We buy for a group of public research institutes that build robot hands, and the next tender covers the drive for each finger. We need a miniature electric linear actuator with a push rod and its own controller, small enough to lie in the palm.

1. Quantity: 1,500 a year. Price aim: 700 euros each.
2. Stroke 19 mm. Thrust 75 N pushing or pulling, with short peaks of 90 N.
3. Speed 64 mm/s unloaded and at least 25 mm/s against 75 N.
4. Retracted length at most 76 mm from rear mount to rod end. Cross-section at most 15 x 13.5 mm. Mass at most 34 g.
5. Supply 12 V DC within 10%, no more than 18 W at 12 V. Commands and readings go over a two-wire RS-485 bus. Power and bus share one four-way plug of 1.2 mm pitch, which enters from the side at the rear.
6. It reports rod position and thrust. Position repeats within 0.05 mm and is known at switch-on without a homing run.
7. A grip of 75 N must hold with the supply cut.
8. It works dry and indoors from -15 to 60 C. At 60 C it must be able to push 75 N for half of the time.
9. The hand pins both ends. Its rear bracket has an M2.5 screw that enters 2.5 mm. The finger link takes an M2 screw in the rod's end, or a 1 mm ISO 2338 pin across the rod, 1.5 mm from the end.
10. Running into either end of travel at full speed must do no damage.
11. Institute workshops must be able to change the electronics with hexagon keys, without opening the drive. Bids are compared on measured results, so each unit comes with its calibration record.
12. The work goes to a precision machining shop. It has no thread grinder, and no gear hobs for teeth as fine as this size of drive may need.

---

**What the palm allows**

1. *Load cases.* I size for 90 N along the rod in both directions, at any point of the 19 mm stroke. Side load should be small because the hand pins both ends. Stations below run from the rear mount.

2. *Everything on one axis.* A motor beside the screw would shorten the unit. But an 8 mm motor next to an 8 mm barrel bore is 16 mm before any wall, and the limit is 15. Set diagonally with 0.5 mm of wall outside, their axes could be only 7.5 mm apart, and they need more than 8. In line, the rear block is 13.5 x 12 mm. The retracted length is 68.5 mm, against 76 allowed.

**Turning 12 V into 75 N**

3. *Screw.* I choose a planetary roller screw of 2.4 mm pitch diameter and 0.4 mm lead.
   - A plain sliding screw is cheaper and locks surely. At its 3 degree lead angle and a friction of 0.15 it is only tan 3.0 / tan 11.6 = 26% efficient. Behind the same motor and gears it would take at least 2 A and put at least 7.5 W into the winding.
   - For the whole roller-screw drive I estimate 48%, still to be measured.
   - The set is bought matched, since the shop cannot grind threads.

4. *Gear stage.* Driving the screw directly needs 75 x 0.4 / 2π = 4.8 mN m before losses. With 1.5 mN m/A that is 3.2 A, or 18 W of heat in 1.8 ohm. One planetary stage (sun 10, planets 20, ring 50) gives 6 : 1. The motor then gives 4.8 / (6 x 0.48) = 1.7 mN m at 1.1 A and loses 2.2 W. At 90 N a sun tooth carries about 1.1 N, or 1.1 / (1.6 x 0.12 x 0.3) = 19 MPa.

5. *Motor.* 64 mm/s is 160 screw turns a second, so 57,600 rpm at the rotor and 9.0 V of back-EMF. At the lowest supply, 10.8 V, that leaves 1.8 V for winding, diode and bridge, which is tight. At 25 mm/s against 75 N the back-EMF is 3.5 V and a hot winding takes about 3 V, so there is ample reserve. A 10 mm motor would run cooler, but it would push the straight board at least 5 mm off the axis. The position coils would then stand 1.2 mm from the same target instead of 0.28 mm.

**The path of the thrust**

6. *Screw bearings.* Two 718/3 angular-contact bearings, back to back and preloaded, take thrust both ways without play. The pair is rated at about 420 N static, 4.7 times the peak. Pushing, they bear on the ring gear's front face and through it and a thrust washer on the reducer housing. Pulling, they bear on the bearing housing and its four M1 screws: 90 / 4 / 0.46 = 49 MPa each. These two housings are C45 steel. The wall beside the 7 mm seat is down to 0.5 mm, and steel keeps the bearing fit over the temperature range.

7. *Tie screws.* Two M1.6 screws join rear end, motor housing and reducer housing. The board takes the other side, so both sit 4.1 mm off the axis. A pull pries about the far edge: 90 x 6.75 / 2.65 = 229 N on the two, or 90 MPa each. I accept this for the width it saves.

8. *Rod.* The stainless rod is 4.8 mm outside and 3.15 mm inside, so the screw runs into it. The weakest section of rod and tip is the tip's thread relief, 3 mm outside and 1.6 mm inside: 90 / 5.1 = 18 MPa. An acetal guide block and an acetal slide ring on the nut carry the rod, 12.4 mm apart at full stroke.

9. *Stopping rotation.* A 1 mm ground bar in the barrel runs in a notch of the rod's head and takes about 3 N at peak thrust. It stands only 0.25 mm into the head, because a deeper bar would come closer to the 7 mm nut.

10. *End stops.* At each end an O-ring takes the blow through a steel washer. I estimate the rotor's energy at 38 mJ, of which the drive passes on about half. If the rubber acts as a plain spring over 0.5 mm of squeeze, the peak is 2 x 0.48 x 38 / 0.5 = 73 N. Two things make the blow harder. The front ring lacks the room: its 12 mm³ of rubber fill the 37 mm² round the rod after 0.7 - 12 / 37 = 0.4 mm. And a motor still driving at 1.5 A adds 102 N x 0.5 mm = 51 mJ, for a peak of 2 x (18 + 51) / 0.5 = 276 N. The front ring needs more room, and the controller must cut the current at the stops, or the screw be shown to bear this.

**Measuring without moving wires**

11. *Force.* A sensor in the rod's tip would need wires that travel 19 mm. I put it at the rear mount, where the same thrust passes. The mount is the centre boss of a 0.7 mm hardened diaphragm with silicon gauges. Its free ring is 0.65 mm wide, so 90 N bends it to about 26 MPa.

12. *Position.* Counting rotor turns loses the position at switch-off and misses play in the drive. Printed coils on the board therefore read a copper saddle on the nut, and they reach 0.7 mm past it at both ends of travel. Two Hall sensors read a ring magnet on the motor shaft. The rear end beside that magnet is stainless 303, which lets the field through.

13. *One board on the side.* A single board, 57.4 mm long and 0.6 mm thick, runs from the connector to the front side plate. Motor and gauge have flex leads with plugs of different lengths, so they cannot be swapped. A thermal pad leads the motor driver's heat into the hood.

**Making 1,500 a year for 700 euros**

- *Aluminium housings and covers:* milled from 7075 bar and anodised. This volume does not pay for casting tools. Pockets get round corners, and the small pieces hang on the bar by a tab until they are finished.
- *Side plates:* one shape serves both sides, so there is one program and one fixture.
- *Side cover and lug:* flat, laser-cut from sheet.
- *Sun and planets:* metal injection mouldings. At module 0.12 they are too fine for the shop's hobs, and 1,500 suns and 4,500 planets a year bear the cost of their two moulds.
- *Ring gear:* turned and broached right through, then hardened and ground outside.
- *Steel housings and rear end:* milled.
- *Rod, tip, sleeve, limit washers, sensor body:* turned; the rod is then ground outside.
- *Bought:* roller screw, frameless motor, bearings, pins, gauges, connectors and screws.

**Order of assembly**

1. Thrust washer and ring gear go into the reducer housing.
2. Slide ring, rear washer, bearing housing, bearings, lock nut, carrier and planets go onto the screw. The screw goes in from the front.
3. Stator and motor housing follow, then the rotor from the rear.
4. The sensor is clamped in the rear end with its ring nut, and the tie screws close the rear.
5. Rod, copper target, barrel with guide bar, front stop, cap with its guide, and tip follow.
6. The board goes in last, then its plugs, cover, hood, bridge, guard, clip, lug and side plates.
7. Run in, calibrate and record.

To change the board, a workshop removes eight M1 screws and two plugs. Motor, gears and screw stay assembled, but the windows under the board, in barrel and motor housing, lie open meanwhile and must be kept clean. A new board needs calibration.

**Check against the brief**

| Target | Verdict |
|---|---|
| Stroke 19 mm | 58.5 - 39.5 = 19.0 mm as drawn, stop to stop; nothing is left for tolerances, which are to be worked out |
| 75 N, peak 90 N | to be tested; the load puts at most 90 MPa on the sections worked out above, and soft stainless steel yields at about 190 MPa, but 90 N at the 1.5 A limit needs an efficiency of at least 42%, and the roller screw's load rating must still come from its maker |
| 64 mm/s free | to be tested; tight at 10.8 V, so the voltage lost in winding, diode and bridge must be worked out first |
| 25 mm/s at 75 N | to be tested with the thrust; the voltage reserve is ample |
| 76 mm; 15 x 13.5 mm | met as drawn: 68.5 mm; 13.5 x 12 mm; to be checked with the brake |
| 34 g | about 30 g estimated without the brake; to be weighed with it |
| 12 V, 18 W | 12 x 1.5 = 18 W as drawn, which leaves nothing for the current limit's tolerance or the brake's coil; the limit on the supply must come down by both |
| Bus and plug | met as drawn: 4-way top-entry header on the drive's side at the rear, 1.2 mm pitch, RS-485 on pins 3 and 4 |
| Position within 0.05 mm | to be tested; known at switch-on |
| Thrust reading | to be tested |
| Holds with supply cut | missed: an efficiency just under half leaves too little margin to do without the brake named at the end |
| -15 to 60 C; 75 N half of the time at 60 C | to be tested; the estimate just reaches it, and leaves out the heat of the brake's coil |
| Mounts | met: M2.5 threaded 2.5 mm deep, M2, and 1 mm cross holes 1.5 mm from the end |
| End stops | open until the front ring's room and the motor's push are settled; then to be tested |
| Board change | missed: hexagon keys do it, with eight screws and two plugs, and nothing in the drive comes apart, but the windows under the board lie open meanwhile |
| Calibration record | planned as the last assembly step; what it measures is still to be laid down |
| 700 euros | not costed; served by the bought screw set, bar-milled housings, moulded gears and shared side plate |

**Weak spots**

- 1 N of side load at the extended tip, 84 mm from the diaphragm, loads its ring with 84 / (π x 2.2²) = 5.5 N/mm. That bends it to about 22 MPa, as much as 75 N of thrust. The force reading depends on free pins at both ends.
- At 60 C I expect full speed for only about a third of the time.
- The rod has no seal.
- The planets run at 24,000 rpm on plain greased pins. An endurance run must show their wear.
- The 24 M1 screws cost assembly time.

Besides room for the front ring, the model that follows still lacks two things, and must not be released without them. The motor shaft needs a brake that closes when the power fails, or a finger may drop its load. It must hold 4.8 / 6 = 0.8 mN m, and whether it fits in the 7.5 mm and about 4 g still free is to be worked out, as are its coil's share of the 18 W and its heat at 60 C. The windows under the board need a thin plastic cover that stays on while the board is changed, or the change opens the drive; metal would hide the saddle from the coils. Its room is still to be worked out, in the 0.28 mm between coils and saddle, round the parts on the board's inner face, and where the two flex leads come out of the motor housing.

design.py (build123d, millimetres) builds the pieces and their assembly, and ends with product, the parts list, where each made piece names the folder of its shop programs. Its other words: bodies: what moves as one, the first standing still; joins: how the copies of a body hold; joints: a tree, each at 0 in the pose drawn; flexible: thin and springy; stops: copies that meet at the end of a range; couples: gears, screws, belts and cables; cables: drawn only; order: each copy with the way it comes from, and how far; show: about six seconds of the product at work; stands: false if it is held, hung or bolted down; mounted: what a wall, door or bench holds; planet: wheels on a carrier; part_of: the larger machine; carries: the load of its use; yearly: how many are made in a year; spec: the ratings, loads, sizes and flows of such a product; drives: what moves each axis; tools: tool points with their payload; unit: two parts of one bought reducer or screw; tolerances: datums, sizes and fits that matter, by piece. Part 1 of 2:

FILE: design.py
"""Miniature inline servo linear actuator: coreless motor, planetary stage, roller screw, push rod; 19 mm, 75 N."""
import math

from build123d import *


# Housing pieces have X along the rod, with the origin on the axis at their rear face; the covers are on -Y.
# Round pieces have Z along the rod, with the origin at their rear end. Names in _X are stations from the rear mount.
LENGTH, STROKE, STROKE_OUT = 81, 19, 12.5
REAR_X, MOTOR_X, FLANGE_X, BARREL_X, CAP_X, FACE_X, TIP_X = 0.3, 3.5, 13.5, 17.2, 60.6, 64.4, 77.3
GAP, END_PLAY, LEAD_IN, MOUTH, EDGE, SEAM = 0.05, 0.15, 0.3, 0.2, 0.1, 0.1

# Screws M1 x 0.25 with hexagon sockets
M1, M1_PITCH, M1_CORE, M1_CLEAR = 1, 0.25, 0.75, 1.1
TAP_RUN, DRILL_RUN = 0.4, 0.8  # thread and core hole beyond a screw's tip
HEAD_D, HEAD_H, SINK_D, SINK_DEEP, BARREL_SINK = 1.8, 0.7, 1.9, 0.1, 0.2

BLOCK_Y, BLOCK_Z, BLOCK_CHAMFER, FOOT_CHAMFER = 6.75, 6, 0.9, 0.4
SPLIT_Y, CORE_Z = 3, 5
AXIS_Z = BLOCK_Z
BOARD_Y, BOARD_T, COVER_T = 4.1, 0.6, 0.3
LAND_Y = BOARD_Y + BOARD_T
TIE_Y, TIE_Z, TIE_D, TIE_L, TIE_PITCH, TIE_CLEAR, TIE_HEAD = 4.1, 3.7, 1.6, 14, 0.35, 1.7, 3.2
TIE_THREAD, TIE_HOLE = 2.9, 3.45

# Section 6, rear end, with the force sensor; its joint with section 5 and the hood leaves a seam on top
REAR_L = MOTOR_X - REAR_X
REAR_NEAR_Y, REAR_STEP, SLIT_Y, SLIT_W, SEAT_Z = 3, 0.5, 1.5, 0.6, 3.15
SENSOR_D, SENSOR_L, SENSOR_BORE, SENSOR_KEY_L, SENSOR_KEY_Z, GAUGE_T = 6.6, 3.9, 5.7, 0.6, 1.3, 0.1
BOSS_D, BOSS_L, BOSS_FILLET, DIAPHRAGM_T = 4.4, 2.9, 0.2, 0.7  # the boss alone stands behind REAR_X
BASE_D, BASE_PITCH, BASE_THREAD_L, BASE_HOLE_L = 2.5, 0.45, 2.5, 3.2  # rear mount, a blind M2.5
RING_NUT_X, RING_NUT_D, RING_NUT_PITCH, RING_NUT_BORE, RING_NUT_SLOT, RING_NUT_SLOT_L = REAR_X + REAR_STEP, 7, 0.35, 4.7, 1, 0.4
RING_NUT_L, SENSOR_THREAD_L = BOSS_L - RING_NUT_X, BOSS_L + MOUTH - REAR_X
PILOT_X, PILOT_FLAT_Y, PILOT_FLAT_L, LEAD_SLOT_Y, LEAD_SLOT_Z, REAR_HOLE_D, VIA_RELIEF_Z = 5.4, 3.1, 1.1, 1.9, 1.4, 2.4, 2.2

# Connector, its guard, hood and bridge; the guard's tall screw heads are plain heads on spacers
GUARD_L, GUARD_Y, GUARD_Z, GUARD_WALL, GUARD_RIM, GUARD_SCREW_AT, GUARD_SCREW_Z, SPACER_L = REAR_L - GAP, 6.05, 3.7, 0.5, 0.4, 1.6, 5.05, 1
HEADER_X, HEADER_W, HEADER_L, HEADER_H, HEADER_PITCH, HEADER_PINS = 2.1, 2.6, 5.6, 1.3, 1.2, 4
HOOD_L, HOOD_ROOM_Y, HOOD_WALL, LUG_L, LUG_Y, CHANNEL_Z, ROOM_R = FLANGE_X - MOTOR_X - GAP, 6.2, 0.45, 3.1, 5.2, 2.6, 1
HOOK_L, HOOK_YS = 0.7, (GAP - REAR_NEAR_Y, SLIT_Y - SLIT_W / 2)  # the hood's rear end lies under the guard's ears
FLANGE_L = BARREL_X - FLANGE_X
BRIDGE_SCREW_Z, BRIDGE_BORE, BRIDGE_SEAT_Y = 3.85, 2.2, 5.85

# Section 5 and the motor: the stator stops on a shoulder of section 4, and its terminal tab clocks it in the window
MOTOR_L = FLANGE_X - MOTOR_X
STATOR_D, STATOR_X, STATOR_L, WINDING_D, WINDING_BORE, TAB_T, TAB_Z = 8, 6.4, 10.4, 6.2, 4.4, 0.5, 2.7
PILOT_D = STATOR_D - 0.02
MAGNET_D, MAGNET_L, ENCODER_D, ENCODER_L = 4, 9.6, 4, 0.8
MAGNET_X, ENCODER_X = STATOR_X + (STATOR_L - MAGNET_L) / 2, STATOR_X - ENCODER_L
WINDOW_Y, VENT_L, VENT_Y, VENT_Z, BED_RELIEF = 2.8, 3.9, 3.1, 2, 0.1
MOTOR_BEARING, BEARING_FLANGE = (1, 3, 1), (3.8, 0.3)  # 681: bore, outside, width; the flange of an F681
MOTOR_SEAT_D, SEAT_D, FLANGE_RECESS_D = MOTOR_BEARING[1], MOTOR_BEARING[0] - 0.004, 5  # slip fits
SHAFT_D, SHAFT_COLLAR_D, SHAFT_END_D, SHAFT_FLAT = 1.5, 1.9, 0.6, 0.2
REAR_BEARING_X, FRONT_BEARING_X = PILOT_X - MOTOR_BEARING[2], 16.85
SPRING_D, SPRING_BORE, SPRING_T, SPRING_FREE, SPRING_FITTED = 2.9, 2.1, 0.05, 0.35, 0.2  # preloads the rotor's bearings with 0.5 N

# Section 4 and the planetary stage, 6 : 1; sun and planets are too fine for the hobs, and are metal injection mouldings
MODULE, SUN_TEETH, PLANET_TEETH, RING_TEETH, SHIFT, BACKLASH, PLANETS = 0.12, 10, 20, 50, 0.3, 0.012, 3
RATIO = 1 + RING_TEETH / SUN_TEETH
PLANET_R = MODULE * (SUN_TEETH + PLANET_TEETH) / 2
WEB_X, SHIM_X, SHIM_T, SHIM_BORE = FRONT_BEARING_X + BEARING_FLANGE[1], 17.9, 0.2, 2.3
RING_X, GEAR_X, GEAR_W, SUN_W, RING_BORE, TOOTH_LEAD_IN = SHIM_X + SHIM_T, 18.2, 1.8, 1.6, 5.8, 0.2
SHAFT_L, SHAFT_STEPS = GEAR_X + SUN_W - REAR_BEARING_X, [x - REAR_BEARING_X for x in (PILOT_X, STATOR_X, MAGNET_X, FRONT_BEARING_X, GEAR_X)]
CARRIER_X, CARRIER_D, CARRIER_T, CARRIER_HEX, PIN_D, PIN_L = 20.1, 5.4, 1.1, 1.6, 0.8, 2.8
PLANET_BORE, PIN_HOLE = PIN_D + 0.05, PIN_D - 0.01
LOCK_NUT_T, LOCK_NUT_FLATS, LOCK_PITCH = 1.3, 4, 0.35
SCREW_BEARING, SCREW_BALLS, SCREW_BEARING_X = (3, 7, 2), 9, 22.6  # 718/3: bore, outside, width; a pair, back to back, bears 420 N of static thrust
COLLAR_X = SCREW_BEARING_X + 2 * SCREW_BEARING[2]
RING_D, RING_GRIP_X = SCREW_BEARING[1] - 0.1, 20.6  # the ring gear passes the bearings' seat freely, and is pressed in behind RING_GRIP_X
RING_FIT_D, RING_L = RING_D + 0.02, SCREW_BEARING_X - RING_X
RUN_OUT_D, RUN_OUT_L = RING_D + 0.1, 0.6  # groove at the foot of the reamed seat
SPIGOT_TOP, SPIGOT_BOTTOM, SPIGOT_X, SOCKET_PLAY = 4.3, 4.6, 25.5, 0.03
REDUCER_L, STATOR_SEAT_L = SPIGOT_X - FLANGE_X, STATOR_X + STATOR_L - FLANGE_X

# Section 3, bearing housing: it stands off section 4, so that its screws clamp the bearings' outer rings
HOLDER_X, HOLDER_T, HOLDER_Z, HOLDER_SCREW_Y, HOLDER_SCREW_Z = SPIGOT_X + END_PLAY, 1.65, 4.25, 3.15, 3.35
HOLDER_BORE, HOLDER_RELIEF, HOLDER_STEP, HOLDER_NOSE, HOLDER_SEAT_L = 4.4, 5.8, 0.15, 0.35, COLLAR_X - HOLDER_X

# End stops: at each end a flat washer meets an O-ring, which takes a run at full speed in 0.5 of squeeze
REAR_BUMPER_D, REAR_CORD, BUMPER_SEAT_D, FRONT_BUMPER_D, FRONT_CORD, CORD_SQUEEZE = 5, 1, 5.2, 6.8, 0.8, 0.1
LIMIT_T, LIMIT_D, LIMIT_BORE, REAR_LIMIT_BORE, REAR_LIMIT_PILOT_L = 0.4, 8.35, 5.2, 4.2, 0.15

# Planetary roller screw, four starts, self-locking at its 3 degrees; its threads are drawn plain at their pitch diameters
LEAD, SCREW_D, ROLLER_D, ROLLERS, ROLLER_TEETH, TIMING_TEETH, TIMING_MODULE = 0.4, 2.4, 1.2, 6, 12, 48, 0.1
NUT_D, NUT_L, NUT_STEP_D, NUT_STEP_L, NUT_END_D, NUT_END_PITCH, STUB_L, STUB_RELIEF = 7, 9.4, 6.3, 2.3, 6, 0.35, 2.3, 0.9
TIMING_D = 5.5  # passes the core of the nut's M6 x 0.35
ROLLER_AT, ROLLER_L, TIMING_L, CAGE_T, JOURNAL_D, CIRCLIP_T, COLLAR_D, COLLAR_L = 0.9, 5.2, 1, 0.4, 0.6, 0.2, 4, 0.8
ROLLER_R, CIRCLIP_D, REAR_LIMIT_PILOT_D = (SCREW_D + ROLLER_D) / 2, TIMING_D + 0.2, TIMING_D - 0.02
CIRCLIP_AT = [ROLLER_AT - CAGE_T - 2 * GAP - CIRCLIP_T, ROLLER_AT + ROLLER_L + CAGE_T + 2 * GAP]
NUT_HOME_X = HOLDER_X + HOLDER_T + REAR_CORD + LIMIT_T
NUT_X = NUT_HOME_X + STROKE_OUT
SCREW_END_X = NUT_HOME_X + STROKE + NUT_L - STUB_L

# Push rod; it runs in the guide block and on the slide ring at the nut's rear end, 12.4 apart at full stroke
ROD_D, ROD_CHAMFER, TIP_D, TIP_L, TIP_CHAMFER, CROSS_D, CROSS_SINK, CROSS_FROM_END = 4.8, 0.15, 4.5, LENGTH - TIP_X, 0.3, 1, 0.2, 1.5
MOUNT_D, MOUNT_PITCH = 2, 0.4
PISTON_D, PISTON_L, PISTON_FLAT, ROD_BORE, STUB_CORE, TIP_CORE = 7.8, 1.4, 2.9, 3.15, 5.5, 3
TIP_THREAD_D, TIP_PITCH, TIP_STUB, TIP_RELIEF, TIP_SOCKET_L, TIP_MOUNT_L, TIP_HOLE_L = 3.5, 0.35, 4.7, 0.9, 5.3, 3.6, 4.3
ROD_X = NUT_X + NUT_L - STUB_L
ROD_L = TIP_X - ROD_X
SLIDE_D, SLIDE_BORE, SLIDE_L, SLIDE_NOTCH = 7.96, NUT_STEP_D - 0.02, NUT_STEP_L - 2 * GAP, 1.15
BAR_D, BAR_R, BAR_L, BAR_GROOVE, BAR_NOTCH = 1, 4.15, 30, 1.04, 1.06
TARGET_AT, TARGET_L, TARGET_T, TARGET_R, TARGET_ARC, TARGET_WING = 2.6, 6.4, 0.3, NUT_D / 2 + 0.02, 34, 0.35
LIMIT_X = NUT_HOME_X + NUT_L + PISTON_L + STROKE

# Section 2, barrel
BARREL_L = CAP_X - BARREL_X
BARREL_Y, BARREL_Z, BARREL_CHAMFER = LAND_Y + COVER_T, 5.5, 1
LEDGE_Y, LEDGE_FROM, PAD_AT, PAD_L = 5.4, 4.2, 4.6, 3.2
TOP_SCREW_AT, TOP_SCREW_Y, SIDE_SCREW_AT, CLIP_SCREW_Z, COVER_SCREW_Z = 1.8, 2.4, 2.8, 3.45, -3.7
CLIP_L, CLIP_Y, CLIP_LOW_Z = 4, 5.3, 2.2
COVER_LUG_T, COVER_LUG_TOP, COVER_LUG_R, COVER_HOLE_D, COVER_HOLE_AT = 0.5, -2.4, 1.2, 0.6, (1.9, -1.8)
PLATE_L, PLATE_Y, PLATE_Z, PLATE_CHAMFER, PLATE_LIP_Y, PLATE_LIP_Z, PLATE_SCREW_AT, PLATE_SCREW_Z = 5.7, 5.5, 5.5, 0.9, 4.1, 4.6, 1.4, 3.7
PLATE_AT, PLATE_SEAM_AT, SMALL_R = BARREL_L - PLATE_L, 2.4, 0.5
STRAP_L, STRAP_GAP = 3.2, 0.1  # the near plate stands on its front end, and clamps cover and board with its rear
BORE_D, FRONT_BORE_D, SOCKET_L, SOCKET_R, TONGUE_Z, TONGUE_L, BOARD_TONGUE_L = 8, 8.4, 12, 1.5, 2.4, 2.2, 3.2
SIGHT_Y, SIGHT_Z, SLOT_Z = 2.6, 3.8, 1.9

# Section 1, front cap, with the rod's guide
CAP_L = FACE_X - CAP_X
CAP_Y, CAP_Z, CAP_CHAMFER, NECK_L, NECK_Y, NECK_Z = 5, 5.4, 0.9, 1.4, 4.05, 4.55
CAP_SCREW_Y, CAP_SCREW_Z, CAP_BORE_D, CAP_BORE_L = 3.6, 3.75, 1.9, 1.1
CAP_HOLE_D, CAP_HOLE_Z, CAP_HOLE_L, LOCK_SCREW_Z, LOCK_SEAT_D, LOCK_SEAT_L = 2.2, 2.7, 1.3, -2.4, 2.3, 0.3
JOG_AT, JOG_Y = 2.7, 1
RECESS_D, RECESS_L, NOSE_D, NOSE_HOLE, NOSE_BORE, NOSE_PROUD = 7.3, 0.6, 6.3, 6.4, 5.1, 0.3
SLEEVE_D, SLEEVE_SEAT_L, GUIDE_D, GUIDE_L, GUIDE_PRESS, GUIDE_PLAY = 7.2, 2.7, 6, 3.3, 0.06, 0.04
GUIDE_BORE = ROD_D + GUIDE_PLAY + GUIDE_PRESS  # the bush's bore closes by its press fit
SLEEVE_X, SLEEVE_FIT_D, SLEEVE_PILOT_D, GUIDE_FIT_D = LIMIT_X + LIMIT_T + FRONT_CORD - CORD_SQUEEZE, SLEEVE_D - 0.03, FRONT_BORE_D - 0.03, GUIDE_D + GUIDE_PRESS
SLEEVE_COLLAR, SLEEVE_SHOULDER, SLEEVE_L = [x - SLEEVE_X for x in (CAP_X, CAP_X + SLEEVE_SEAT_L - 0.1, FACE_X + NOSE_PROUD)]

# Control board: (x, low edge, high edge) of each stretch, and its end; the two flex leads pass round its edges under the hood
BOARD_Z = CORE_Z - 0.4
BOARD_STEPS = [(REAR_X + 0.1, -SEAT_Z + GAP, SEAT_Z - GAP), (MOTOR_X + 0.5, -BOARD_Z, BOARD_Z), (FLANGE_X - 0.5, -CHANNEL_Z + 0.1, CHANNEL_Z - 0.1),
               (SPIGOT_X + 0.5, -SPIGOT_TOP + 0.1, SPIGOT_TOP - 0.1), (BARREL_X + PLATE_AT - 0.6, -TONGUE_Z + 0.1, TONGUE_Z - 0.1), BARREL_X + PLATE_AT + BOARD_TONGUE_L - 0.3]
DRIVER_AT, DRIVER_H, THERMAL_PAD_W = (6.55, 0), 0.8, 3.4
COIL_X, COIL_L = NUT_HOME_X + TARGET_AT + (TARGET_L + STROKE) / 2, TARGET_L + STROKE + 1.4  # the coils reach 0.7 past the target at both ends of the stroke

# Board-to-flex connectors of the 0.35 mm pitch series (Hirose BM28), with a power contact at each end: place, and signal contacts
MOTOR_PLUG_AT, MOTOR_SIGNALS, GAUGE_PLUG_AT, GAUGE_SIGNALS = (6.65, -3.35), 10, (6.3, 3.35), 6
PLUG_PITCH, PLUG_ENDS, PLUG_W, PLUG_RIM, PLUG_MATED, PLUG_BACK, FLEX_T = 0.35, 2.75, 1.7, 0.35, 0.6, 0.3, 0.1

PX, NX, PY, NY, PZ, NZ = (1, 0, 0), (-1, 0, 0), (0, 1, 0), (0, -1, 0), (0, 0, 1), (0, 0, -1)
BOTH = (1, -1)
CUT = Mode.SUBTRACT
UPRIGHT = (Align.CENTER, Align.CENTER, Align.MIN)

# Tapped holes M1: mouth, direction, length of screw in the hole
REAR_TAPS = [((GUARD_SCREW_AT, -REAR_NEAR_Y, s * GUARD_SCREW_Z), PY, 1.5) for s in BOTH]
REDUCER_TAPS = [
    *[((FLANGE_L / 2, -LAND_Y, s * BRIDGE_SCREW_Z), PY, 1.3) for s in BOTH],
    *[((FLANGE_L + SIDE_SCREW_AT, -LAND_Y, z), PY, grip) for z, grip in ((CLIP_SCREW_Z, 1), (COVER_SCREW_Z, 1.2))],
    *[((FLANGE_L + TOP_SCREW_AT, s * TOP_SCREW_Y, SPIGOT_TOP), NZ, 1) for s in BOTH],
    *[((FLANGE_L + TOP_SCREW_AT, s * TOP_SCREW_Y, -SPIGOT_BOTTOM), PZ, 1.3) for s in BOTH],
    *[((REDUCER_L, s * HOLDER_SCREW_Y, t * HOLDER_SCREW_Z), NX, 1.2) for s in BOTH for t in BOTH],
]
BARREL_TAPS = [
    *[((PLATE_AT + PLATE_SCREW_AT, s * LAND_Y, t * PLATE_SCREW_Z), (0, -s, 0), 1.3) for s in BOTH for t in BOTH],
    *[((BARREL_L, s * CAP_SCREW_Y, t * CAP_SCREW_Z), NX, 2.3) for s in BOTH for t in BOTH],
]
CAP_TAPS = [((CAP_L / 2, -CAP_Y, 0), PY, 1.5), ((CAP_L / 2, LOCK_SEAT_L - CAP_Y, LOCK_SCREW_Z), PY, 2.2)]

# Mouths of the tip's cross holes
CROSS_HOLES = [((-x * TIP_D / 2, -y * TIP_D / 2, TIP_L - CROSS_FROM_END), (x, y, z)) for x, y, z in (PX, PY, NX, NY)]

# Seam lines: start, end, and the way that their face looks
CAP_JOG = [(NECK_L + SEAM, JOG_Y, CAP_Z), (JOG_AT, JOG_Y, CAP_Z), (JOG_AT, 0, CAP_Z), (CAP_L, 0, CAP_Z)]
CAP_SEAMS = [
    ((CAP_L, -CAP_Y, 0), (CAP_L, CAP_Y, 0), PX), ((CAP_L, 0, -CAP_Z), (CAP_L, 0, CAP_Z), PX),
    ((NECK_L + SEAM, -CAP_Y, CAP_Z), (NECK_L + SEAM, CAP_Y, CAP_Z), PZ), *[(start, end, PZ) for start, end in zip(CAP_JOG, CAP_JOG[1:])],
    ((0, -CAP_Y, 0), (CAP_L, -CAP_Y, 0), NY),
]
TOP_Y, PAD_RISE = BARREL_Y - BARREL_CHAMFER, PLATE_Y - BARREL_Y + BARREL_CHAMFER
BARREL_SEAMS = [
    ((PAD_AT - PAD_RISE, TOP_Y + SEAM, BARREL_Z), (PAD_AT + PAD_L + PAD_RISE, TOP_Y + SEAM, BARREL_Z), PZ),
    ((CLIP_L - SEAM, -TOP_Y, BARREL_Z), (CLIP_L - SEAM, -TOP_SCREW_Y - M1 / 2, BARREL_Z), PZ),
]
PLATE_SEAMS = [((PLATE_SEAM_AT, -PLATE_Y - SEAM, s * (PLATE_Z - PLATE_CHAMFER - SEAM)), (PLATE_SEAM_AT, PLATE_CHAMFER - PLATE_Y + SEAM, s * (PLATE_Z + SEAM)), (0, -1, s)) for s in BOTH]


def block(xs, ys, zs, mode=Mode.ADD):
    """A box between two values on each axis."""
    with Locations((min(xs), min(ys), min(zs))):
        Box(*(abs(b - a) for a, b in (xs, ys, zs)), align=Align.MIN, mode=mode)


def round_bar(at, along, d, length, mode=Mode.ADD):
    with Locations(Plane(at, z_dir=along)):
        Cylinder(d / 2, length, align=UPRIGHT, mode=mode)


def bore(at, along, d, depth, lead_in=0):
    round_bar(at, along, d, depth, CUT)
    if lead_in:
        with Locations(Plane(at, z_dir=along)):
            Cone(d / 2 + lead_in, d / 2, lead_in, align=UPRIGHT, mode=CUT)


def countersink(at, along, depth, below=SINK_DEEP):
    """For a countersunk M1 screw, whose head lies a little below the face."""
    bore(at, along, M1_CLEAR, depth, (SINK_D - M1_CLEAR) / 2 + below)


def tapped(holes):
    for at, along, grip in holes:
        bore(at, along, M1, grip + TAP_RUN)
        bore(at, along, M1_CORE, grip + DRILL_RUN)


def pocket(xs, ys, zs, r):
    """A milled pocket that opens along Y, with round corners."""
    with BuildSketch(Plane.XZ.offset(-max(ys))) as plan:
        with Locations((sum(xs) / 2, sum(zs) / 2)):
            RectangleRounded(abs(xs[1] - xs[0]), abs(zs[1] - zs[0]), r)
    extrude(plan.sketch, abs(ys[1] - ys[0]), mode=CUT)


def section(near, far, half_z, near_top=0, near_foot=0, far_top=0, far_foot=0, x=0):
    """A rectangle across the axis, with a chamfer at each corner that is given one."""
    corners = [(near, half_z, near_top), (near, -half_z, near_foot), (far, half_z, far_top), (far, -half_z, far_foot)]
    with BuildSketch(Plane.YZ.offset(x)) as plan:
        with Locations(((near + far) / 2, 0)):
            Rectangle(far - near, 2 * half_z)
        for y, z, size in corners:
            if size:
                chamfer(plan.vertices().sort_by_distance((y, z, 0))[0], size)
    return plan.sketch


def turned(profile, mode=Mode.ADD):
    """A round piece from its half section, as (diameter, z)."""
    with BuildSketch(Plane.XZ) as half:
        Polygon(*[(d / 2, z) for d, z in profile], align=None)
    revolve(half.sketch, Axis.Z, mode=mode)


def tube(outside, inside, length):
    with BuildPart() as ring:
        Cylinder(outside / 2, length, align=UPRIGHT)
        Hole(inside / 2)
    return ring.part


def flanks(module, teeth, shift, root_r, tip_r, thinning):
    """The flanks of a 20 degree involute wheel, anticlockwise, each as its foot and three points of the involute."""
    angle, pitch_r = math.radians(20), module * teeth / 2
    base_r = pitch_r * math.cos(angle)
    involute = lambda a: math.tan(a) - a
    at_base = (module * (math.pi / 2 + 2 * shift * math.tan(angle)) - thinning) / (2 * pitch_r) + involute(angle)
    half = lambda r: at_base - involute(math.acos(min(1, base_r / r)))
    start = max(root_r, base_r)
    radii = ([root_r] if root_r < base_r else []) + [start, (start + tip_r) / 2, tip_r]
    point = lambda r, a: (r * math.cos(a), r * math.sin(a))
    return [[point(r, 2 * math.pi * k / teeth + side * half(r)) for r in radii[::-side]] for k in range(teeth) for side in (-1, 1)]


def toothed(sides, z=0):
    with BuildSketch(Plane.XY.offset(z)) as wheel:
        with BuildLine():
            for k, (side, following) in enumerate(zip(sides, sides[1:] + sides[:1])):
                ThreePointArc(*(side[:3] if k % 2 else side[-3:]))
                if len(side) == 4:
                    Line(*(side[2:] if k % 2 else side[:2]))
                Line(side[-1], following[0])
        make_face()
    return wheel.sketch


def wheel_flanks(teeth, shift):
    pitch_r = MODULE * teeth / 2
    return flanks(MODULE, teeth, shift, pitch_r - MODULE * (1.25 - shift), pitch_r + MODULE * (1 + shift), BACKLASH / 2)


def ring_flanks():
    """The gaps of the ring gear, which its broach cuts."""
    return flanks(MODULE, RING_TEETH, -SHIFT, RING_BORE / 2, MODULE * (RING_TEETH / 2 + 1.25 - SHIFT), -BACKLASH / 2)


def motor_core(length, near_y):
    """The section that the motor housing and the flange share: a full back, and a core that hood and bridge straddle."""
    extrude(section(SPLIT_Y, BLOCK_Y, BLOCK_Z, far_top=BLOCK_CHAMFER, far_foot=BLOCK_CHAMFER), length)
    block((0, length), (-near_y, SPLIT_Y), (-CORE_Z, CORE_Z))


def saddle(length, inside_y):
    """The U section of hood and bridge."""
    extrude(section(-BLOCK_Y, SPLIT_Y - GAP, BLOCK_Z, BLOCK_CHAMFER, FOOT_CHAMFER), length)
    block((0, length), (-inside_y, SPLIT_Y), (-CORE_Z - GAP, CORE_Z + GAP), CUT)


def seam(start, end, normal):
    """A vee line in a face."""
    run = Vector(end) - Vector(start)
    with BuildSketch(Plane(start, x_dir=normal, z_dir=run)) as vee:
        Rectangle(SEAM * math.sqrt(2), SEAM * math.sqrt(2), rotation=45)
    extrude(vee.sketch, run.length, mode=CUT)


def make_rear_end():
    """Non-magnetic, so that the encoder magnet's field passes its pilot and reaches the Hall sensors"""
    floor, end = SENSOR_L - REAR_X, PILOT_X - REAR_X
    with BuildPart() as rear:
        extrude(section(-REAR_NEAR_Y, BLOCK_Y, BLOCK_Z, far_top=BLOCK_CHAMFER, far_foot=BLOCK_CHAMFER), REAR_L)
        block((0, REAR_L), (-BOARD_Y, 0), (-SEAT_Z, SEAT_Z))
        block((0, REAR_STEP), (-BOARD_Y, SLIT_Y), (-BLOCK_Z, BLOCK_Z), CUT)
        round_bar((REAR_L, 0, 0), PX, PILOT_D, end - REAR_L)
        chamfer(rear.edges().group_by(Axis.X)[-1], LEAD_IN)
        block((end - PILOT_FLAT_L, end), (-PILOT_D, -PILOT_FLAT_Y), (-PILOT_D, PILOT_D), CUT)  # room for the gauge's lead
        block((0, REAR_L), (-BOARD_Y, END_PLAY - BOARD_Y), (-VIA_RELIEF_Z, VIA_RELIEF_Z), CUT)  # clears the vias under the connector
        bore((0, 0, 0), PX, RING_NUT_D, SENSOR_THREAD_L)
        bore((0, 0, 0), PX, RING_NUT_D - RING_NUT_PITCH, floor)
        bore((0, 0, 0), PX, REAR_HOLE_D, end)
        bore((end, 0, 0), NX, MOTOR_SEAT_D, MOTOR_BEARING[2] + SPRING_FITTED, MOUTH)
        with BuildSketch(Plane.YZ.offset(REAR_L)):  # takes the sensor's key and the gauge's lead
            with Locations((-LEAD_SLOT_Y - STATOR_D / 2, 0)):
                RectangleRounded(STATOR_D, 2 * LEAD_SLOT_Z, ROOM_R)
        extrude(amount=end - REAR_L, mode=CUT)
        for s in BOTH:
            block((0, REAR_L), (SLIT_Y - SLIT_W / 2, SLIT_Y + SLIT_W / 2), (s * CORE_Z, s * BLOCK_Z), CUT)
            block((REAR_L - HOOK_L - GAP, REAR_L), (-BOARD_Y, SLIT_Y), (s * CORE_Z, s * BLOCK_Z), CUT)
            bore((0, TIE_Y, s * TIE_Z), PX, TIE_CLEAR, REAR_L)
            bore((0, TIE_Y, s * TIE_Z), PX, TIE_HEAD, TIE_D)
        tapped(REAR_TAPS)
    return rear.part


def make_force_sensor():
    """A hardened diaphragm whose centre boss is the rear mount, M2.5; the hand pins both ends of the actuator. Its rim has a key"""
    floor, end = BOSS_L + DIAPHRAGM_T, SENSOR_L + SENSOR_KEY_L
    with BuildPart() as sensor:
        turned([(0, 0), (BOSS_D - 2 * EDGE, 0), (BOSS_D, EDGE), (BOSS_D, BOSS_L), (SENSOR_D, BOSS_L), (SENSOR_D, end), (SENSOR_BORE, end), (SENSOR_BORE, floor), (0, floor)])
        fillet(sensor.edges().filter_by(GeomType.CIRCLE).filter_by_position(Axis.Z, BOSS_L, BOSS_L).sort_by(SortBy.RADIUS)[0], BOSS_FILLET)
        with BuildSketch(Plane.XY.offset(SENSOR_L)):
            Circle(SENSOR_D)
            Rectangle(SENSOR_D, 2 * SENSOR_KEY_Z, align=(Align.MAX, Align.CENTER), mode=CUT)
        extrude(amount=SENSOR_KEY_L, mode=CUT)
        bore((0, 0, 0), PZ, BASE_D, BASE_THREAD_L, EDGE)
        bore((0, 0, 0), PZ, BASE_D - BASE_PITCH, BASE_HOLE_L)
    return sensor.part


def make_ring_nut():
    """Clamps the sensor's rim, and clears its boss and diaphragm"""
    with BuildPart() as nut:
        turned([(RING_NUT_BORE, 0), (RING_NUT_D, 0), (RING_NUT_D, RING_NUT_L - END_PLAY), (RING_NUT_D - 2 * END_PLAY, RING_NUT_L), (RING_NUT_BORE, RING_NUT_L)])
        bore((0, 0, RING_NUT_L), NZ, SENSOR_BORE, END_PLAY)
        block((-RING_NUT_D, RING_NUT_D), (-RING_NUT_SLOT / 2, RING_NUT_SLOT / 2), (0, RING_NUT_SLOT_L), CUT)
    return nut.part


def make_motor_housing():
    with BuildPart() as housing:
        motor_core(MOTOR_L, WINDOW_Y)  # leaves room under the board for leads and Hall sensors
        bore((0, 0, 0), PX, STATOR_D, MOTOR_L, LEAD_IN)
        bore((MOTOR_L, 0, 0), NX, STATOR_D, MOTOR_L, LEAD_IN)
        for s in BOTH:
            bore((0, TIE_Y, s * TIE_Z), PX, TIE_CLEAR, MOTOR_L)
    return housing.part


def make_reducer_housing():
    with BuildPart() as housing:
        motor_core(FLANGE_L, LAND_Y)
        block((FLANGE_L, REDUCER_L), (-LAND_Y, BOARD_Y - SOCKET_PLAY), (-SPIGOT_BOTTOM, SPIGOT_TOP))  # spigot
        block((0, REDUCER_L), (-LAND_Y, -BOARD_Y), (-CHANNEL_Z, CHANNEL_Z), CUT)
        block((0, REDUCER_L), (-BOARD_Y, BED_RELIEF - BOARD_Y), (-VIA_RELIEF_Z, VIA_RELIEF_Z), CUT)  # the board lies on its bare edges, with its copper clear of the steel
        bore((0, 0, 0), PX, STATOR_D, STATOR_SEAT_L, MOUTH)
        bore((0, 0, 0), PX, FLANGE_RECESS_D, WEB_X - FLANGE_X)
        pocket((-2 * ROOM_R, VENT_L), (-BOARD_Y, -VENT_Y), (-VENT_Z, VENT_Z), ROOM_R)
        bore((REDUCER_L, 0, 0), NX, SCREW_BEARING[1], SPIGOT_X - RING_GRIP_X, MOUTH)
        bore((REDUCER_L, 0, 0), NX, RING_D, SPIGOT_X - SHIM_X)
        bore((SHIM_X - FLANGE_X, 0, 0), PX, RUN_OUT_D, RUN_OUT_L)
        bore((WEB_X - FLANGE_X, 0, 0), PX, MOTOR_SEAT_D, SHIM_X - WEB_X, EDGE)
        for s in BOTH:
            bore((0, TIE_Y, s * TIE_Z), PX, TIE_D, TIE_THREAD)
            bore((0, TIE_Y, s * TIE_Z), PX, TIE_D - TIE_PITCH, TIE_HOLE)
        tapped(REDUCER_TAPS)
    return housing.part


def make_bearing_housing():
    """Seats on the front bearing's outer ring and carries the rear bumper"""
    with BuildPart() as holder:
        extrude(section(GAP - BOARD_Y, BOARD_Y - GAP, HOLDER_Z, *[LEAD_IN] * 4), HOLDER_T)
        round_bar((HOLDER_T, 0, 0), PX, BUMPER_SEAT_D, HOLDER_NOSE)
        bore((0, 0, 0), PX, SCREW_BEARING[1], HOLDER_SEAT_L, HOLDER_STEP)
        bore((0, 0, 0), PX, HOLDER_RELIEF, HOLDER_SEAT_L + HOLDER_STEP)
        bore((0, 0, 0), PX, HOLDER_BORE, HOLDER_T + HOLDER_NOSE)
        with Locations(Plane.YZ):
            with GridLocations(2 * HOLDER_SCREW_Y, 2 * HOLDER_SCREW_Z, 2, 2):
                Hole(M1_CLEAR / 2)
    return holder.part


def make_barrel():
    c, top, bottom = BARREL_CHAMFER, SPIGOT_TOP + SOCKET_PLAY, -SPIGOT_BOTTOM - SOCKET_PLAY
    with BuildPart() as barrel:
        extrude(section(-BARREL_Y, BARREL_Y, BARREL_Z, c, 0, c, c), BARREL_L)
        block((LEDGE_FROM, PLATE_AT), (-LEDGE_Y, 0), (-BARREL_Z, bottom))
        with BuildSketch(Plane.XY.offset(-BARREL_Z)):  # bevelled pad on the far side
            with Locations((PAD_AT + PAD_L / 2, BARREL_Y - c)):
                Trapezoid(PAD_L + 2 * PAD_RISE, PAD_RISE, 45, align=(Align.CENTER, Align.MIN))
        extrude(amount=2 * BARREL_Z)
        chamfer(barrel.faces().sort_by(Axis.Y)[-1].edges().filter_by(Axis.X), PLATE_CHAMFER)
        block((0, CLIP_L), (-BARREL_Y, c - BARREL_Y), (0, BARREL_Z), CUT)
        for s in BOTH:  # seats of the side plates
            block((PLATE_AT, BARREL_L), (s * LAND_Y, s * PLATE_Y), (-BARREL_Z, BARREL_Z), CUT)
            for t in BOTH:
                pocket((PLATE_AT, 2 * BARREL_L), (s * (PLATE_LIP_Y - STRAP_GAP), s * PLATE_Y), (t * (PLATE_LIP_Z - GAP), 2 * t * BARREL_Z), SMALL_R)
        block((PLATE_AT, PLATE_AT + STRAP_L), (-PLATE_Y, STRAP_GAP - LAND_Y), (-BARREL_Z, BARREL_Z), CUT)
        pocket((-2 * SOCKET_R, SOCKET_L), (-PLATE_Y, BOARD_Y), (bottom, top), SOCKET_R)  # socket for sections 3 and 4
        with BuildSketch(Plane.YZ):  # its lead-in
            with Locations((BOARD_Y + LEAD_IN, (top + bottom) / 2)):
                Rectangle(2 * PLATE_Y, top - bottom + 2 * LEAD_IN, align=(Align.MAX, Align.CENTER))
        extrude(amount=LEAD_IN, taper=45, mode=CUT)
        block((0, PLATE_AT), (-PLATE_Y, -LAND_Y), (bottom, top), CUT)
        pocket((0, PLATE_AT), (-PLATE_Y, -BOARD_Y), (bottom, top), ROOM_R)  # bed of the board
        pocket((0, PLATE_AT + BOARD_TONGUE_L + GAP), (-PLATE_Y, -BOARD_Y), (-TONGUE_Z - GAP, TONGUE_Z + GAP), ROOM_R)
        pocket((0, PLATE_AT - ROOM_R), (-PLATE_Y, -SIGHT_Y), (-SIGHT_Z, SIGHT_Z), ROOM_R)  # the board looks at the rod
        pocket((0, PLATE_AT + BOARD_TONGUE_L + GAP), (-PLATE_Y, -SIGHT_Y), (-SLOT_Z, SLOT_Z), ROOM_R)
        bore((0, 0, 0), PX, BORE_D, BARREL_L)
        bore((BARREL_L, 0, 0), NX, FRONT_BORE_D, CAP_X - LIMIT_X, EDGE)
        with BuildSketch(Plane.YZ):  # groove of the guide bar
            SlotCenterPoint((0, -BAR_R / 2), (0, -BAR_R), BAR_GROOVE)
        extrude(amount=BARREL_L, mode=CUT)
        for s in BOTH:
            for t in BOTH:
                countersink((TOP_SCREW_AT, s * TOP_SCREW_Y, t * BARREL_Z), (0, 0, -t), 2, BARREL_SINK)
        tapped(BARREL_TAPS)
        for start, end, normal in BARREL_SEAMS:
            seam(start, end, normal)
    return barrel.part


def make_front_cap():
    with BuildPart() as cap:
        extrude(section(-CAP_Y, CAP_Y, CAP_Z, CAP_CHAMFER, FOOT_CHAMFER, CAP_CHAMFER, FOOT_CHAMFER), CAP_L)
        bore((0, 0, 0), PX, SLEEVE_D, SLEEVE_SEAT_L, MOUTH)
        bore((0, 0, 0), PX, NOSE_HOLE, CAP_L)
        bore((CAP_L, 0, 0), NX, RECESS_D, RECESS_L)
        for s in BOTH:
            for t in BOTH:
                with BuildSketch(Plane.YZ):
                    with Locations((s * (NECK_Y + ROOM_R), t * (NECK_Z + ROOM_R))):
                        RectangleRounded(2 * ROOM_R, 2 * ROOM_R, SMALL_R)
                extrude(amount=NECK_L, mode=CUT)
                bore((CAP_L, s * CAP_SCREW_Y, t * CAP_SCREW_Z), NX, M1_CLEAR, CAP_L)
                bore((CAP_L, s * CAP_SCREW_Y, t * CAP_SCREW_Z), NX, CAP_BORE_D, CAP_BORE_L)
        bore((CAP_L / 2, -CAP_Y, CAP_HOLE_Z), PY, CAP_HOLE_D, CAP_HOLE_L)
        bore((CAP_L / 2, -CAP_Y, LOCK_SCREW_Z), PY, LOCK_SEAT_D, LOCK_SEAT_L)
        tapped(CAP_TAPS)
        for start, end, normal in CAP_SEAMS:
            seam(start, end, normal)
    return cap.part


def make_hood():
    end = HOOD_L + LUG_L
    with BuildPart() as hood:
        saddle(HOOD_L, LAND_Y)
        block((HOOD_L, end), (-LUG_Y, -LAND_Y), (-CORE_Z, CORE_Z))  # lugs under the bridge
        pocket((HOOD_WALL, HOOD_L - HOOD_WALL), (-HOOD_ROOM_Y, 0), (-CORE_Z, CORE_Z), ROOM_R)
        block((HOOD_L / 2, end), (-HOOD_ROOM_Y, 0), (-CHANNEL_Z, CHANNEL_Z), CUT)
        block((0, HOOD_L / 2), (-LUG_Y, 0), (-CHANNEL_Z, CHANNEL_Z), CUT)  # clears the solder behind the connector
        for s in BOTH:
            block((-HOOK_L, 0), HOOK_YS, (s * (CORE_Z + GAP), s * BLOCK_Z))
            bore((MOTOR_L + FLANGE_L / 2, -LUG_Y, s * BRIDGE_SCREW_Z), PY, M1_CLEAR, LUG_Y - LAND_Y)
    return hood.part


def make_bridge():
    with BuildPart() as bridge:
        saddle(FLANGE_L, LUG_Y)
        pocket((-2 * ROOM_R, FLANGE_L - HOOD_WALL), (-HOOD_ROOM_Y, 0), (-CHANNEL_Z, CHANNEL_Z), ROOM_R)
        for s in BOTH:
            bore((FLANGE_L / 2, -BLOCK_Y, s * BRIDGE_SCREW_Z), PY, M1_CLEAR, BLOCK_Y - LUG_Y)
            bore((FLANGE_L / 2, -BLOCK_Y, s * BRIDGE_SCREW_Z), PY, BRIDGE_BORE, BLOCK_Y - BRIDGE_SEAT_Y)
    return bridge.part


def make_connector_guard():
    """Its rear face lies in that of section 6, clear of the hand's bracket."""
    ear_y = REAR_NEAR_Y + GUARD_WALL
    with BuildPart() as guard:
        block((0, GUARD_L), (-GUARD_Y, -REAR_NEAR_Y), (-GUARD_Z, GUARD_Z))
        block((REAR_STEP, GUARD_L), (-ear_y, -REAR_NEAR_Y), (GAP - BLOCK_Z, BLOCK_Z - GAP))
        block((0, GUARD_L), (-LAND_Y - GAP, 0), (-SEAT_Z - GAP, SEAT_Z + GAP), CUT)
        pocket((GUARD_RIM, 2 * GUARD_L), (-GUARD_Y, 0), (-HEADER_L / 2 - 0.2, HEADER_L / 2 + 0.2), SMALL_R)
        for s in BOTH:
            bore((GUARD_SCREW_AT, -ear_y, s * GUARD_SCREW_Z), PY, M1_CLEAR, GUARD_WALL)
    return guard.part


def make_side_plate():
    with BuildPart() as plate:
        extrude(section(-PLATE_Y, -PLATE_LIP_Y, PLATE_Z, PLATE_CHAMFER, PLATE_CHAMFER, x=GAP), PLATE_L - 2 * GAP)
        block((0, PLATE_L), (-LAND_Y, 0), (-PLATE_LIP_Z, PLATE_LIP_Z), CUT)
        fillet(plate.edges().filter_by(Axis.Y).group_by(Axis.X)[0].sort_by(Axis.Z)[1:3], SMALL_R)
        for start, end, normal in PLATE_SEAMS:
            seam(start, end, normal)
        pocket((-2 * ROOM_R, TONGUE_L + 0.2), (-BARREL_Y, 0), (-TONGUE_Z - 0.1, TONGUE_Z + 0.1), ROOM_R)  # takes the cover's tongue
        for s in BOTH:
            countersink((PLATE_SCREW_AT, -PLATE_Y, s * PLATE_SCREW_Z), PY, PLATE_Y - LAND_Y)
    return plate.part


def make_corner_clip():
    inner_y = BARREL_Y - BARREL_CHAMFER + GAP
    with BuildPart() as clip:
        with BuildSketch(Plane.YZ):
            Polygon((-LAND_Y, CLIP_LOW_Z), (-LAND_Y, SPIGOT_TOP + GAP), (-inner_y, SPIGOT_TOP + GAP), (-inner_y, BARREL_Z),
                    (BARREL_CHAMFER - CLIP_Y, BARREL_Z), (-CLIP_Y, BARREL_Z - BARREL_CHAMFER), (-CLIP_Y, CLIP_LOW_Z), align=None)
        extrude(amount=CLIP_L - GAP)
        fillet(clip.edges().filter_by(Axis.Y).group_by(Axis.Z)[0].sort_by(Axis.X)[-1], SMALL_R)
        bore((SIDE_SCREW_AT, -CLIP_Y, CLIP_SCREW_Z), PY, M1_CLEAR, CLIP_Y - LAND_Y, (SINK_D - M1_CLEAR) / 2)
    return clip.part


def stepped(steps, radius):
    """A flat outline from (x, low edge, high edge) of each stretch and the x of its end, with round corners."""
    *runs, end = steps
    stops = [x for x, *_ in runs[1:]] + [end]
    with BuildSketch() as flat:
        for (x, low, high), stop in zip(runs, stops):
            with Locations((x, low)):
                Rectangle(stop - x, high - low, align=Align.MIN)
        fillet(flat.vertices(), radius)
    return flat.sketch


def make_side_cover():
    """Flat, with the origin on the axis at the barrel's rear face; its tongues lie under bridge and side plate."""
    low, high, notch = 0.1 - SPIGOT_BOTTOM, SPIGOT_TOP - 0.1, CLIP_LOW_Z - 0.1
    with BuildPart() as cover:
        extrude(stepped([(-HOOD_WALL, low, notch), (CLIP_L + GAP, low, high), (PLATE_AT - 0.3, -TONGUE_Z, TONGUE_Z), PLATE_AT + TONGUE_L - 0.3], 0.3), COVER_T)
        with BuildSketch():  # the screw's slot lies under the lug
            SlotCenterPoint((SIDE_SCREW_AT, low), (SIDE_SCREW_AT, COVER_SCREW_Z), M1_CLEAR + 0.1)
        extrude(amount=COVER_T, mode=CUT)
        with Locations(COVER_HOLE_AT):
            Hole(COVER_HOLE_D / 2)
    return cover.part


def make_cover_lug():
    """Clamps the cover's lower rear corner, between bridge and ledge; flat, with the cover's origin."""
    with BuildPart() as lug:
        with BuildSketch() as flat:
            with Locations((GAP, -BARREL_Z)):
                Rectangle(LEDGE_FROM - 2 * GAP, BARREL_Z + COVER_LUG_TOP, align=Align.MIN)
            fillet(flat.vertices().sort_by_distance((LEDGE_FROM, 0, 0))[0], COVER_LUG_R)
            with Locations((SIDE_SCREW_AT, COVER_SCREW_Z)):
                Circle(M1_CLEAR / 2, mode=CUT)
        extrude(amount=COVER_LUG_T)
    return lug.part


def make_control_board():
    """Runs from section 6 to the side plate, which clamps it just short of section 1"""
    with BuildPart() as board:
        extrude(stepped(BOARD_STEPS, 0.5), BOARD_T)
    return board.part


def make_thermal_pad():
    """Leads the motor driver's heat into the hood"""
    with BuildPart() as pad:
        Box(THERMAL_PAD_W, THERMAL_PAD_W, HOOD_ROOM_Y - LAND_Y - DRIVER_H + 0.1, align=(Align.CENTER, Align.CENTER, Align.MAX))
    return pad.part


def make_header():
    with BuildPart() as header:
        Box(HEADER_W, HEADER_L, HEADER_H, align=UPRIGHT)
        block((-0.9, 0.9), (0.45 - HEADER_L / 2, HEADER_L / 2 - 0.45), (0.4, HEADER_H), CUT)
        block((0, HEADER_W), (-0.4, 0.4), (0.8, HEADER_H), CUT)  # keys the plug
    return header.part


def make_header_contact():
    with BuildPart() as contact:
        Box(1.1, 0.5, 0.8, align=UPRIGHT)
        chamfer(contact.edges().group_by(Axis.Z)[-1], 0.15)
    return contact.part


def plug_length(signals):
    return PLUG_ENDS + PLUG_PITCH * signals / 2


def make_flex_socket(signals):
    with BuildPart() as socket:
        Box(plug_length(signals), PLUG_W, PLUG_MATED - FLEX_T, align=UPRIGHT)
        with Locations((0, 0, FLEX_T)):
            Box(plug_length(signals) - 2 * PLUG_RIM, PLUG_W - 2 * PLUG_RIM, PLUG_MATED, align=UPRIGHT, mode=CUT)
    return socket.part


def make_flex_plug(signals):
    """With the flex lead's end and its stiffener on its back; its origin is its socket's."""
    grip = 0.01 - PLUG_RIM
    with BuildPart() as plug:
        with Locations((0, 0, FLEX_T)):
            Box(plug_length(signals) + 2 * grip, PLUG_W + 2 * grip, PLUG_MATED - FLEX_T, align=UPRIGHT)
        with Locations((0, 0, PLUG_MATED)):
            Box(plug_length(signals), PLUG_W, PLUG_BACK, align=UPRIGHT)
    return plug.part


def make_winding():
    """With the terminal tab at its rear end, from which the flex lead starts."""
    with BuildPart() as winding:
        Cylinder(WINDING_D / 2, STATOR_L - 0.2, align=UPRIGHT)
        Hole(WINDING_BORE / 2)
        block((-WINDING_D / 2, -WINDING_BORE / 2), (-TAB_Z, TAB_Z), (-TAB_T, 0))
    return winding.part


def make_thermistor():
    """On the winding's rear end, and soldered to its tab; its origin is the winding's."""
    with BuildPart() as thermistor:
        block((-WINDING_BORE / 2, 0.3 - WINDING_BORE / 2), (1.5, 2.1), (-0.3, 0))
    return thermistor.part


def make_spring_washer():
    """A curved washer, drawn at its free height."""
    with BuildPart() as washer:
        with BuildSketch(Plane.XZ) as bow:
            with BuildLine():
                SagittaArc((-SPRING_D / 2, SPRING_FREE - SPRING_T / 2), (SPRING_D / 2, SPRING_FREE - SPRING_T / 2), SPRING_T - SPRING_FREE)
            trace(line_width=SPRING_T)
        extrude(bow.sketch, SPRING_D, both=True)
        Cylinder(SPRING_D / 2 - SPRING_T / 2, SPRING_D, mode=Mode.INTERSECT)
        Hole(SPRING_BORE / 2)
    return washer.part


def make_motor_shaft():
    """Origin at the rear bearing's outer face; encoder magnet and rotor stop on its collar"""
    rear, collar, magnet, front, step = SHAFT_STEPS
    with BuildPart() as shaft:
        turned([(0, 0), (SEAT_D - 2 * EDGE, 0), (SEAT_D, EDGE), (SEAT_D, rear), (SHAFT_D, rear), (SHAFT_D, collar), (SHAFT_COLLAR_D, collar), (SHAFT_COLLAR_D, magnet),
                (SHAFT_D, magnet), (SHAFT_D, front), (SEAT_D, front), (SEAT_D, step), (SHAFT_END_D, step), (SHAFT_END_D, SHAFT_L - EDGE), (SHAFT_END_D - 2 * EDGE, SHAFT_L), (0, SHAFT_L)])
        block((SHAFT_FLAT, SHAFT_D), (-SHAFT_D, SHAFT_D), (step, SHAFT_L), CUT)
    return shaft.part


def make_sun():
    with BuildPart() as sun:
        extrude(toothed(wheel_flanks(SUN_TEETH, SHIFT)), SUN_W)
        with BuildSketch():
            Circle(SHAFT_END_D / 2 + 0.01)
            with Locations((SHAFT_FLAT + 0.01, 0)):
                Rectangle(SHAFT_D, SHAFT_D, align=(Align.MIN, Align.CENTER), mode=CUT)
        extrude(amount=SUN_W, mode=CUT)
    return sun.part


def make_planet(hole=PLANET_BORE):
    """Its teeth are bevelled at the rear, where they find the ring gear and the sun finds them."""
    tip_d = MODULE * (PLANET_TEETH + 2 - 2 * SHIFT)
    with BuildPart() as planet:
        extrude(toothed(wheel_flanks(PLANET_TEETH, -SHIFT)), GEAR_W)
        turned([(tip_d - 2 * TOOTH_LEAD_IN, 0), (tip_d + 2 * TOOTH_LEAD_IN, 0), (tip_d + 2 * TOOTH_LEAD_IN, 2 * TOOTH_LEAD_IN)], CUT)
        Hole(hole / 2)
    return planet.part

def make_ring_gear():
    """Its front face is the rear shoulder of the screw's bearings."""
    with BuildPart() as ring:
        Cylinder(RING_FIT_D / 2, RING_L, align=UPRIGHT)
        chamfer(ring.edges().group_by(Axis.Z)[0], EDGE)
        bore((0, 0, RING_L), NZ, RING_BORE - 2 * EDGE, RING_L, TOOTH_LEAD_IN + 2 * EDGE)
        extrude(toothed(ring_flanks()), RING_L, mode=CUT)
    return ring.part


def make_carrier():
    with BuildPart() as carrier:
        with BuildSketch():
            Circle(CARRIER_D / 2)
            RegularPolygon(CARRIER_HEX / 2, 6, major_radius=False, rotation=30, mode=CUT)
            with PolarLocations(PLANET_R, PLANETS):
                Circle(PIN_HOLE / 2, mode=CUT)
        extrude(amount=CARRIER_T)
    return carrier.part


def make_pin(d, length, lead_in=EDGE):
    with BuildPart() as pin:
        Cylinder(d / 2, length, align=UPRIGHT)
        chamfer(pin.edges().filter_by(GeomType.CIRCLE), lead_in)
    return pin.part


def make_lock_nut():
    with BuildPart() as nut:
        with BuildSketch():
            RegularPolygon(LOCK_NUT_FLATS / 2, 6, major_radius=False)
            Circle(SCREW_BEARING[0] / 2, mode=CUT)
        extrude(amount=LOCK_NUT_T)
    return nut.part


def make_bearing_ring(size, inner, balls=7, flange=None, angular=False):
    """One ring of a ball bearing; the balls go with the outer one. A flange, or the low shoulder of an angular-contact ring, is at the origin."""
    small, large, width = size
    pitch_r, ball_r = (small + large) / 4, 0.15 * (large - small)
    with BuildPart() as ring:
        with BuildSketch(Plane.XZ):
            with Locations((small / 2 if inner else pitch_r + ball_r * 2 / 3, 0)):
                Rectangle((large - small) / 4 - ball_r * 2 / 3, width, align=Align.MIN)
            with Locations((pitch_r, width / 2)):
                Circle(ball_r + (0.005 if inner else -0.03), mode=CUT)
        revolve(axis=Axis.Z)
        if flange:
            turned([(large, 0), (flange[0], 0), flange, (large, flange[1])])
        if angular:
            bore((0, 0, 0), PZ, 2 * (pitch_r + 0.85 * ball_r), width / 2)
        if not inner:
            with Locations((0, 0, width / 2)):
                with PolarLocations(pitch_r, balls):
                    Sphere(ball_r)
    return ring.part


def make_screw_spindle():
    """Origin at the carrier's rear face: hexagon, thread M3 x 0.35, bearings' seat, collar and the four-start thread."""
    journal, collar = SCREW_BEARING[0], COLLAR_X - CARRIER_X
    end = SCREW_END_X - CARRIER_X
    with BuildPart() as spindle:
        turned([(0, CARRIER_T), (journal - 0.3, CARRIER_T), (journal, CARRIER_T + 0.15), (journal, collar), (COLLAR_D, collar), (COLLAR_D, collar + COLLAR_L),
                (SCREW_D, collar + COLLAR_L), (SCREW_D, end - LEAD_IN), (SCREW_D - 2 * LEAD_IN, end), (0, end)])
        with BuildSketch():
            RegularPolygon(CARRIER_HEX / 2 + 0.01, 6, major_radius=False, rotation=30)
        extrude(amount=CARRIER_T)
    return spindle.part


def make_roller_nut():
    with BuildPart() as nut:
        turned([(0, 0), (NUT_STEP_D - 2 * EDGE, 0), (NUT_STEP_D, EDGE), (NUT_STEP_D, NUT_STEP_L), (NUT_D, NUT_STEP_L), (NUT_D, NUT_L - EDGE), (NUT_D - 2 * EDGE, NUT_L), (0, NUT_L)])
        Hole(SCREW_D / 2 + ROLLER_D)
        bore((0, 0, 0), PZ, TIMING_D, ROLLER_AT + TIMING_L)
        bore((0, 0, NUT_L), NZ, TIMING_D, NUT_L - ROLLER_AT - ROLLER_L + TIMING_L)
        bore((0, 0, NUT_L), NZ, NUT_END_D, STUB_L + EDGE)
        for z in CIRCLIP_AT:
            bore((0, 0, z), PZ, CIRCLIP_D, CIRCLIP_T)
    return nut.part


def make_roller():
    r = ROLLER_D / 2 - 0.005
    with BuildPart() as roller:
        round_bar((0, 0, -CAGE_T - GAP), PZ, JOURNAL_D, ROLLER_L + 2 * (CAGE_T + GAP))
        round_bar((0, 0, TIMING_L + GAP), PZ, 2 * r, ROLLER_L - 2 * (TIMING_L + GAP))
        for z in (0, ROLLER_L - TIMING_L - GAP):
            extrude(toothed(flanks(TIMING_MODULE, ROLLER_TEETH, 0, r - TIMING_MODULE, r - 0.005, BACKLASH), z), TIMING_L + GAP)
    return roller.part


def make_timing_ring():
    pitch_r = TIMING_MODULE * TIMING_TEETH / 2
    with BuildPart() as ring:
        Cylinder(TIMING_D / 2, TIMING_L, align=UPRIGHT)
        extrude(toothed(flanks(TIMING_MODULE, TIMING_TEETH, 0, pitch_r - 0.07, pitch_r + 0.04, -BACKLASH)), TIMING_L, mode=CUT)
    return ring.part


def make_roller_carrier():
    with BuildPart() as cage:
        with BuildSketch():
            Circle(TIMING_D / 2 - 0.25)
            Circle(SCREW_D / 2 + 0.1, mode=CUT)
            with PolarLocations(ROLLER_R, ROLLERS):
                Circle(JOURNAL_D / 2 + 0.02, mode=CUT)
        extrude(amount=CAGE_T)
    return cage.part


def make_retaining_ring():
    with BuildPart() as ring:
        with BuildSketch():
            Circle(CIRCLIP_D / 2)
            Circle(TIMING_D / 2 - 0.5, mode=CUT)
            Rectangle(NUT_D, 0.8, align=(Align.MIN, Align.CENTER), mode=CUT)
        extrude(amount=CIRCLIP_T)
    return ring.part


def make_push_rod():
    head_end = STUB_L + PISTON_L
    with BuildPart() as rod:
        turned([(ROD_BORE, 0), (STUB_CORE, 0), (NUT_END_D, (NUT_END_D - STUB_CORE) / 2), (NUT_END_D, STUB_L - STUB_RELIEF), (STUB_CORE, STUB_L - STUB_RELIEF),
                (STUB_CORE, STUB_L), (PISTON_D - 2 * MOUTH, STUB_L), (PISTON_D, STUB_L + MOUTH), (PISTON_D, head_end - LEAD_IN), (PISTON_D - 2 * LEAD_IN, head_end),
                (ROD_D, head_end), (ROD_D, ROD_L - ROD_CHAMFER), (ROD_D - 2 * ROD_CHAMFER, ROD_L), (ROD_BORE, ROD_L)])
        bore((0, 0, ROD_L), NZ, TIP_THREAD_D, TIP_SOCKET_L)
        block((-PISTON_D, -PISTON_FLAT), (-PISTON_D, PISTON_D), (STUB_L, head_end), CUT)  # passes the board's parts
        with BuildSketch(Plane.XY.offset(STUB_L)):  # runs on the guide bar
            SlotCenterPoint((0, -BAR_R - BAR_D), (0, -BAR_R), BAR_NOTCH)
        extrude(amount=PISTON_L, mode=CUT)
    return rod.part


def make_slide_ring():
    """A C that springs onto the nut's rear step and runs in the barrel; it is open toward the board, and notched for the guide bar"""
    with BuildPart() as ring:
        turned([(SLIDE_BORE, 0), (SLIDE_D, 0), (SLIDE_D, SLIDE_L - LEAD_IN), (SLIDE_D - 2 * LEAD_IN, SLIDE_L), (SLIDE_BORE, SLIDE_L)])
        block((-SLIDE_D, -SIGHT_Y), (-SLIDE_D, SLIDE_D), (0, SLIDE_L), CUT)
        with BuildSketch():
            SlotCenterPoint((0, -BAR_R - BAR_D), (0, -BAR_R - GAP), SLIDE_NOTCH)
        extrude(amount=SLIDE_L, mode=CUT)
    return ring.part
